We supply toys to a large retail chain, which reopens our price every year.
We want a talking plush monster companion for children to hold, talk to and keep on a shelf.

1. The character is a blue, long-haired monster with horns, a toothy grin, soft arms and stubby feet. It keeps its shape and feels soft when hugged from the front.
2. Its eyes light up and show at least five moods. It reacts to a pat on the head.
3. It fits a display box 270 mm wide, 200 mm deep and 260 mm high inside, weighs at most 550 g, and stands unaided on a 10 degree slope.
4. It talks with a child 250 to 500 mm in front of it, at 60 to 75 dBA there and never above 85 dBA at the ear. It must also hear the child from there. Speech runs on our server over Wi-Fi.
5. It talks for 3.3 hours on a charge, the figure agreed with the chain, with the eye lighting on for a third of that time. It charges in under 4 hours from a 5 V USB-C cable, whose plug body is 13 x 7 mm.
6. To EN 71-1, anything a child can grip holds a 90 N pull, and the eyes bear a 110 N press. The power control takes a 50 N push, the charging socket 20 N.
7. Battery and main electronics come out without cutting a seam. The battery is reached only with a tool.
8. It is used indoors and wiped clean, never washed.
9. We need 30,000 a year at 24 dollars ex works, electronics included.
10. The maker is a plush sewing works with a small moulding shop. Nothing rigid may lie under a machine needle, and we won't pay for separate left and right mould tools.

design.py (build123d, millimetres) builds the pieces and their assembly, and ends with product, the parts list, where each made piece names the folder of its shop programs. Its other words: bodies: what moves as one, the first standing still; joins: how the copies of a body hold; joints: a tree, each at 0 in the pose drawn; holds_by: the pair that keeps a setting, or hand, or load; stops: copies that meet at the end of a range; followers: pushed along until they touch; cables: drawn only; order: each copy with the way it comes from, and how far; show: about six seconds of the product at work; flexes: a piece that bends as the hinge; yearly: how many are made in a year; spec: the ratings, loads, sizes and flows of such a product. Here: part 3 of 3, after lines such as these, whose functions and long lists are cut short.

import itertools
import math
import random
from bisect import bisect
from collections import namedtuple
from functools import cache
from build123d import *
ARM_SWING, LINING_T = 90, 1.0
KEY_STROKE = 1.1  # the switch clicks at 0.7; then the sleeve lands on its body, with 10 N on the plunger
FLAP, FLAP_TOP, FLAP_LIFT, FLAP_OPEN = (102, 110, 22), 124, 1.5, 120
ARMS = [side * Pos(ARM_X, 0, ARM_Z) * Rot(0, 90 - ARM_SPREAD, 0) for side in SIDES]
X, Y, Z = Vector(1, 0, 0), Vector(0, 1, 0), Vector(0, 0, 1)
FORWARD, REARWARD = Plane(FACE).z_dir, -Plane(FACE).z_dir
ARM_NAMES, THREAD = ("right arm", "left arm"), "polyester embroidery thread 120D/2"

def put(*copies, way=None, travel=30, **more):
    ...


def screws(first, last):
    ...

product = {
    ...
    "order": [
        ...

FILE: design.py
        {"group": "flap", "steps": [put("Flap-1"), put("Loop tape-1", way=-Y)]},
        # The face seam is sewn before anything hard lies behind it.
        put("Fur front-1"), put("@face cloth", way=Y, travel=100), put("Touch patch-1", way=Y - 2 * Z, travel=100), put("Touch foil-1", way=Y - 2 * Z, travel=100),
        put("Eye carrier-1", way=REARWARD, travel=100), put("@eye 1", way=FORWARD), put("@eye 2", way=FORWARD),
        *(put(*copies, way=REARWARD, travel=100) for copies in (
            ["Eye screen-1", "Eye screen-2"], ["Lock washer-1", "Lock washer-2"], ["@seat 1"], ["@seat 2"], ["@eye board"], screws(1, 2),
            ["Grommet-1", "Small grommet-1"], ["Eye cover-1"], screws(3, 6))),
        put("Front padding-1", way=Y, travel=100), put("Body filling-1", way=Y, travel=100), put("@back", way=Y, travel=100),
        put("@arm 1", way=Plane(ARMS[0]).z_dir, travel=50), put("@arm 2", way=Plane(ARMS[1]).z_dir, travel=50),
        put("@foot 1", way=-Y, travel=60), put("@foot 2", way=-Y, travel=60), put("Care label-1", way=-Z), put("Base-1", way=-Z),
        put("@horn 1", way=Z, travel=50), put("@horn 2", way=Z, travel=50),
        # The closed and tested pod is plugged in and tied on at the pocket's mouth, under the lifted flap.
        put("@pod", way=Y, travel=80), put("Tether-1", in_place="tied"), put("@flap", way=Y, travel=50),
    ],
    "show": [
        {"move": {"flap": FLAP_OPEN}, "seconds": 1},
        {"move": {"key": KEY_STROKE}, "seconds": 0.4},
        {"light": True, "seconds": 0.6},
        {"move": {"key": 0}, "seconds": 0.3},
        {"move": {"flap": 0}, "seconds": 0.9},
        {"move": dict.fromkeys(ARM_NAMES, 2 * ARM_SWING / 3), "seconds": 0.9},
        {"light": False, "seconds": 0.3},
        {"light": True, "seconds": 0.8},
        {"move": dict.fromkeys(ARM_NAMES, 0), "seconds": 0.9},
    ],
    "spec": {
        "grams": 410, "size": [235, None, 229],
        "volts": 3.7, "watts": 1.0, "run_hours": 3.3,
        "loads": [{"on": "Pod front shell-1", "newtons": 90, "way": Y}, {"on": "Eye ring-1", "newtons": 90, "way": FORWARD},  # the pull of EN 71-1
                  {"on": "Eye window-1", "newtons": 110, "way": REARWARD},  # its compression test
                  {"joint": "key", "newtons": 50}, {"on": "USB socket-1", "newtons": 20, "way": -Y}],
    },
}
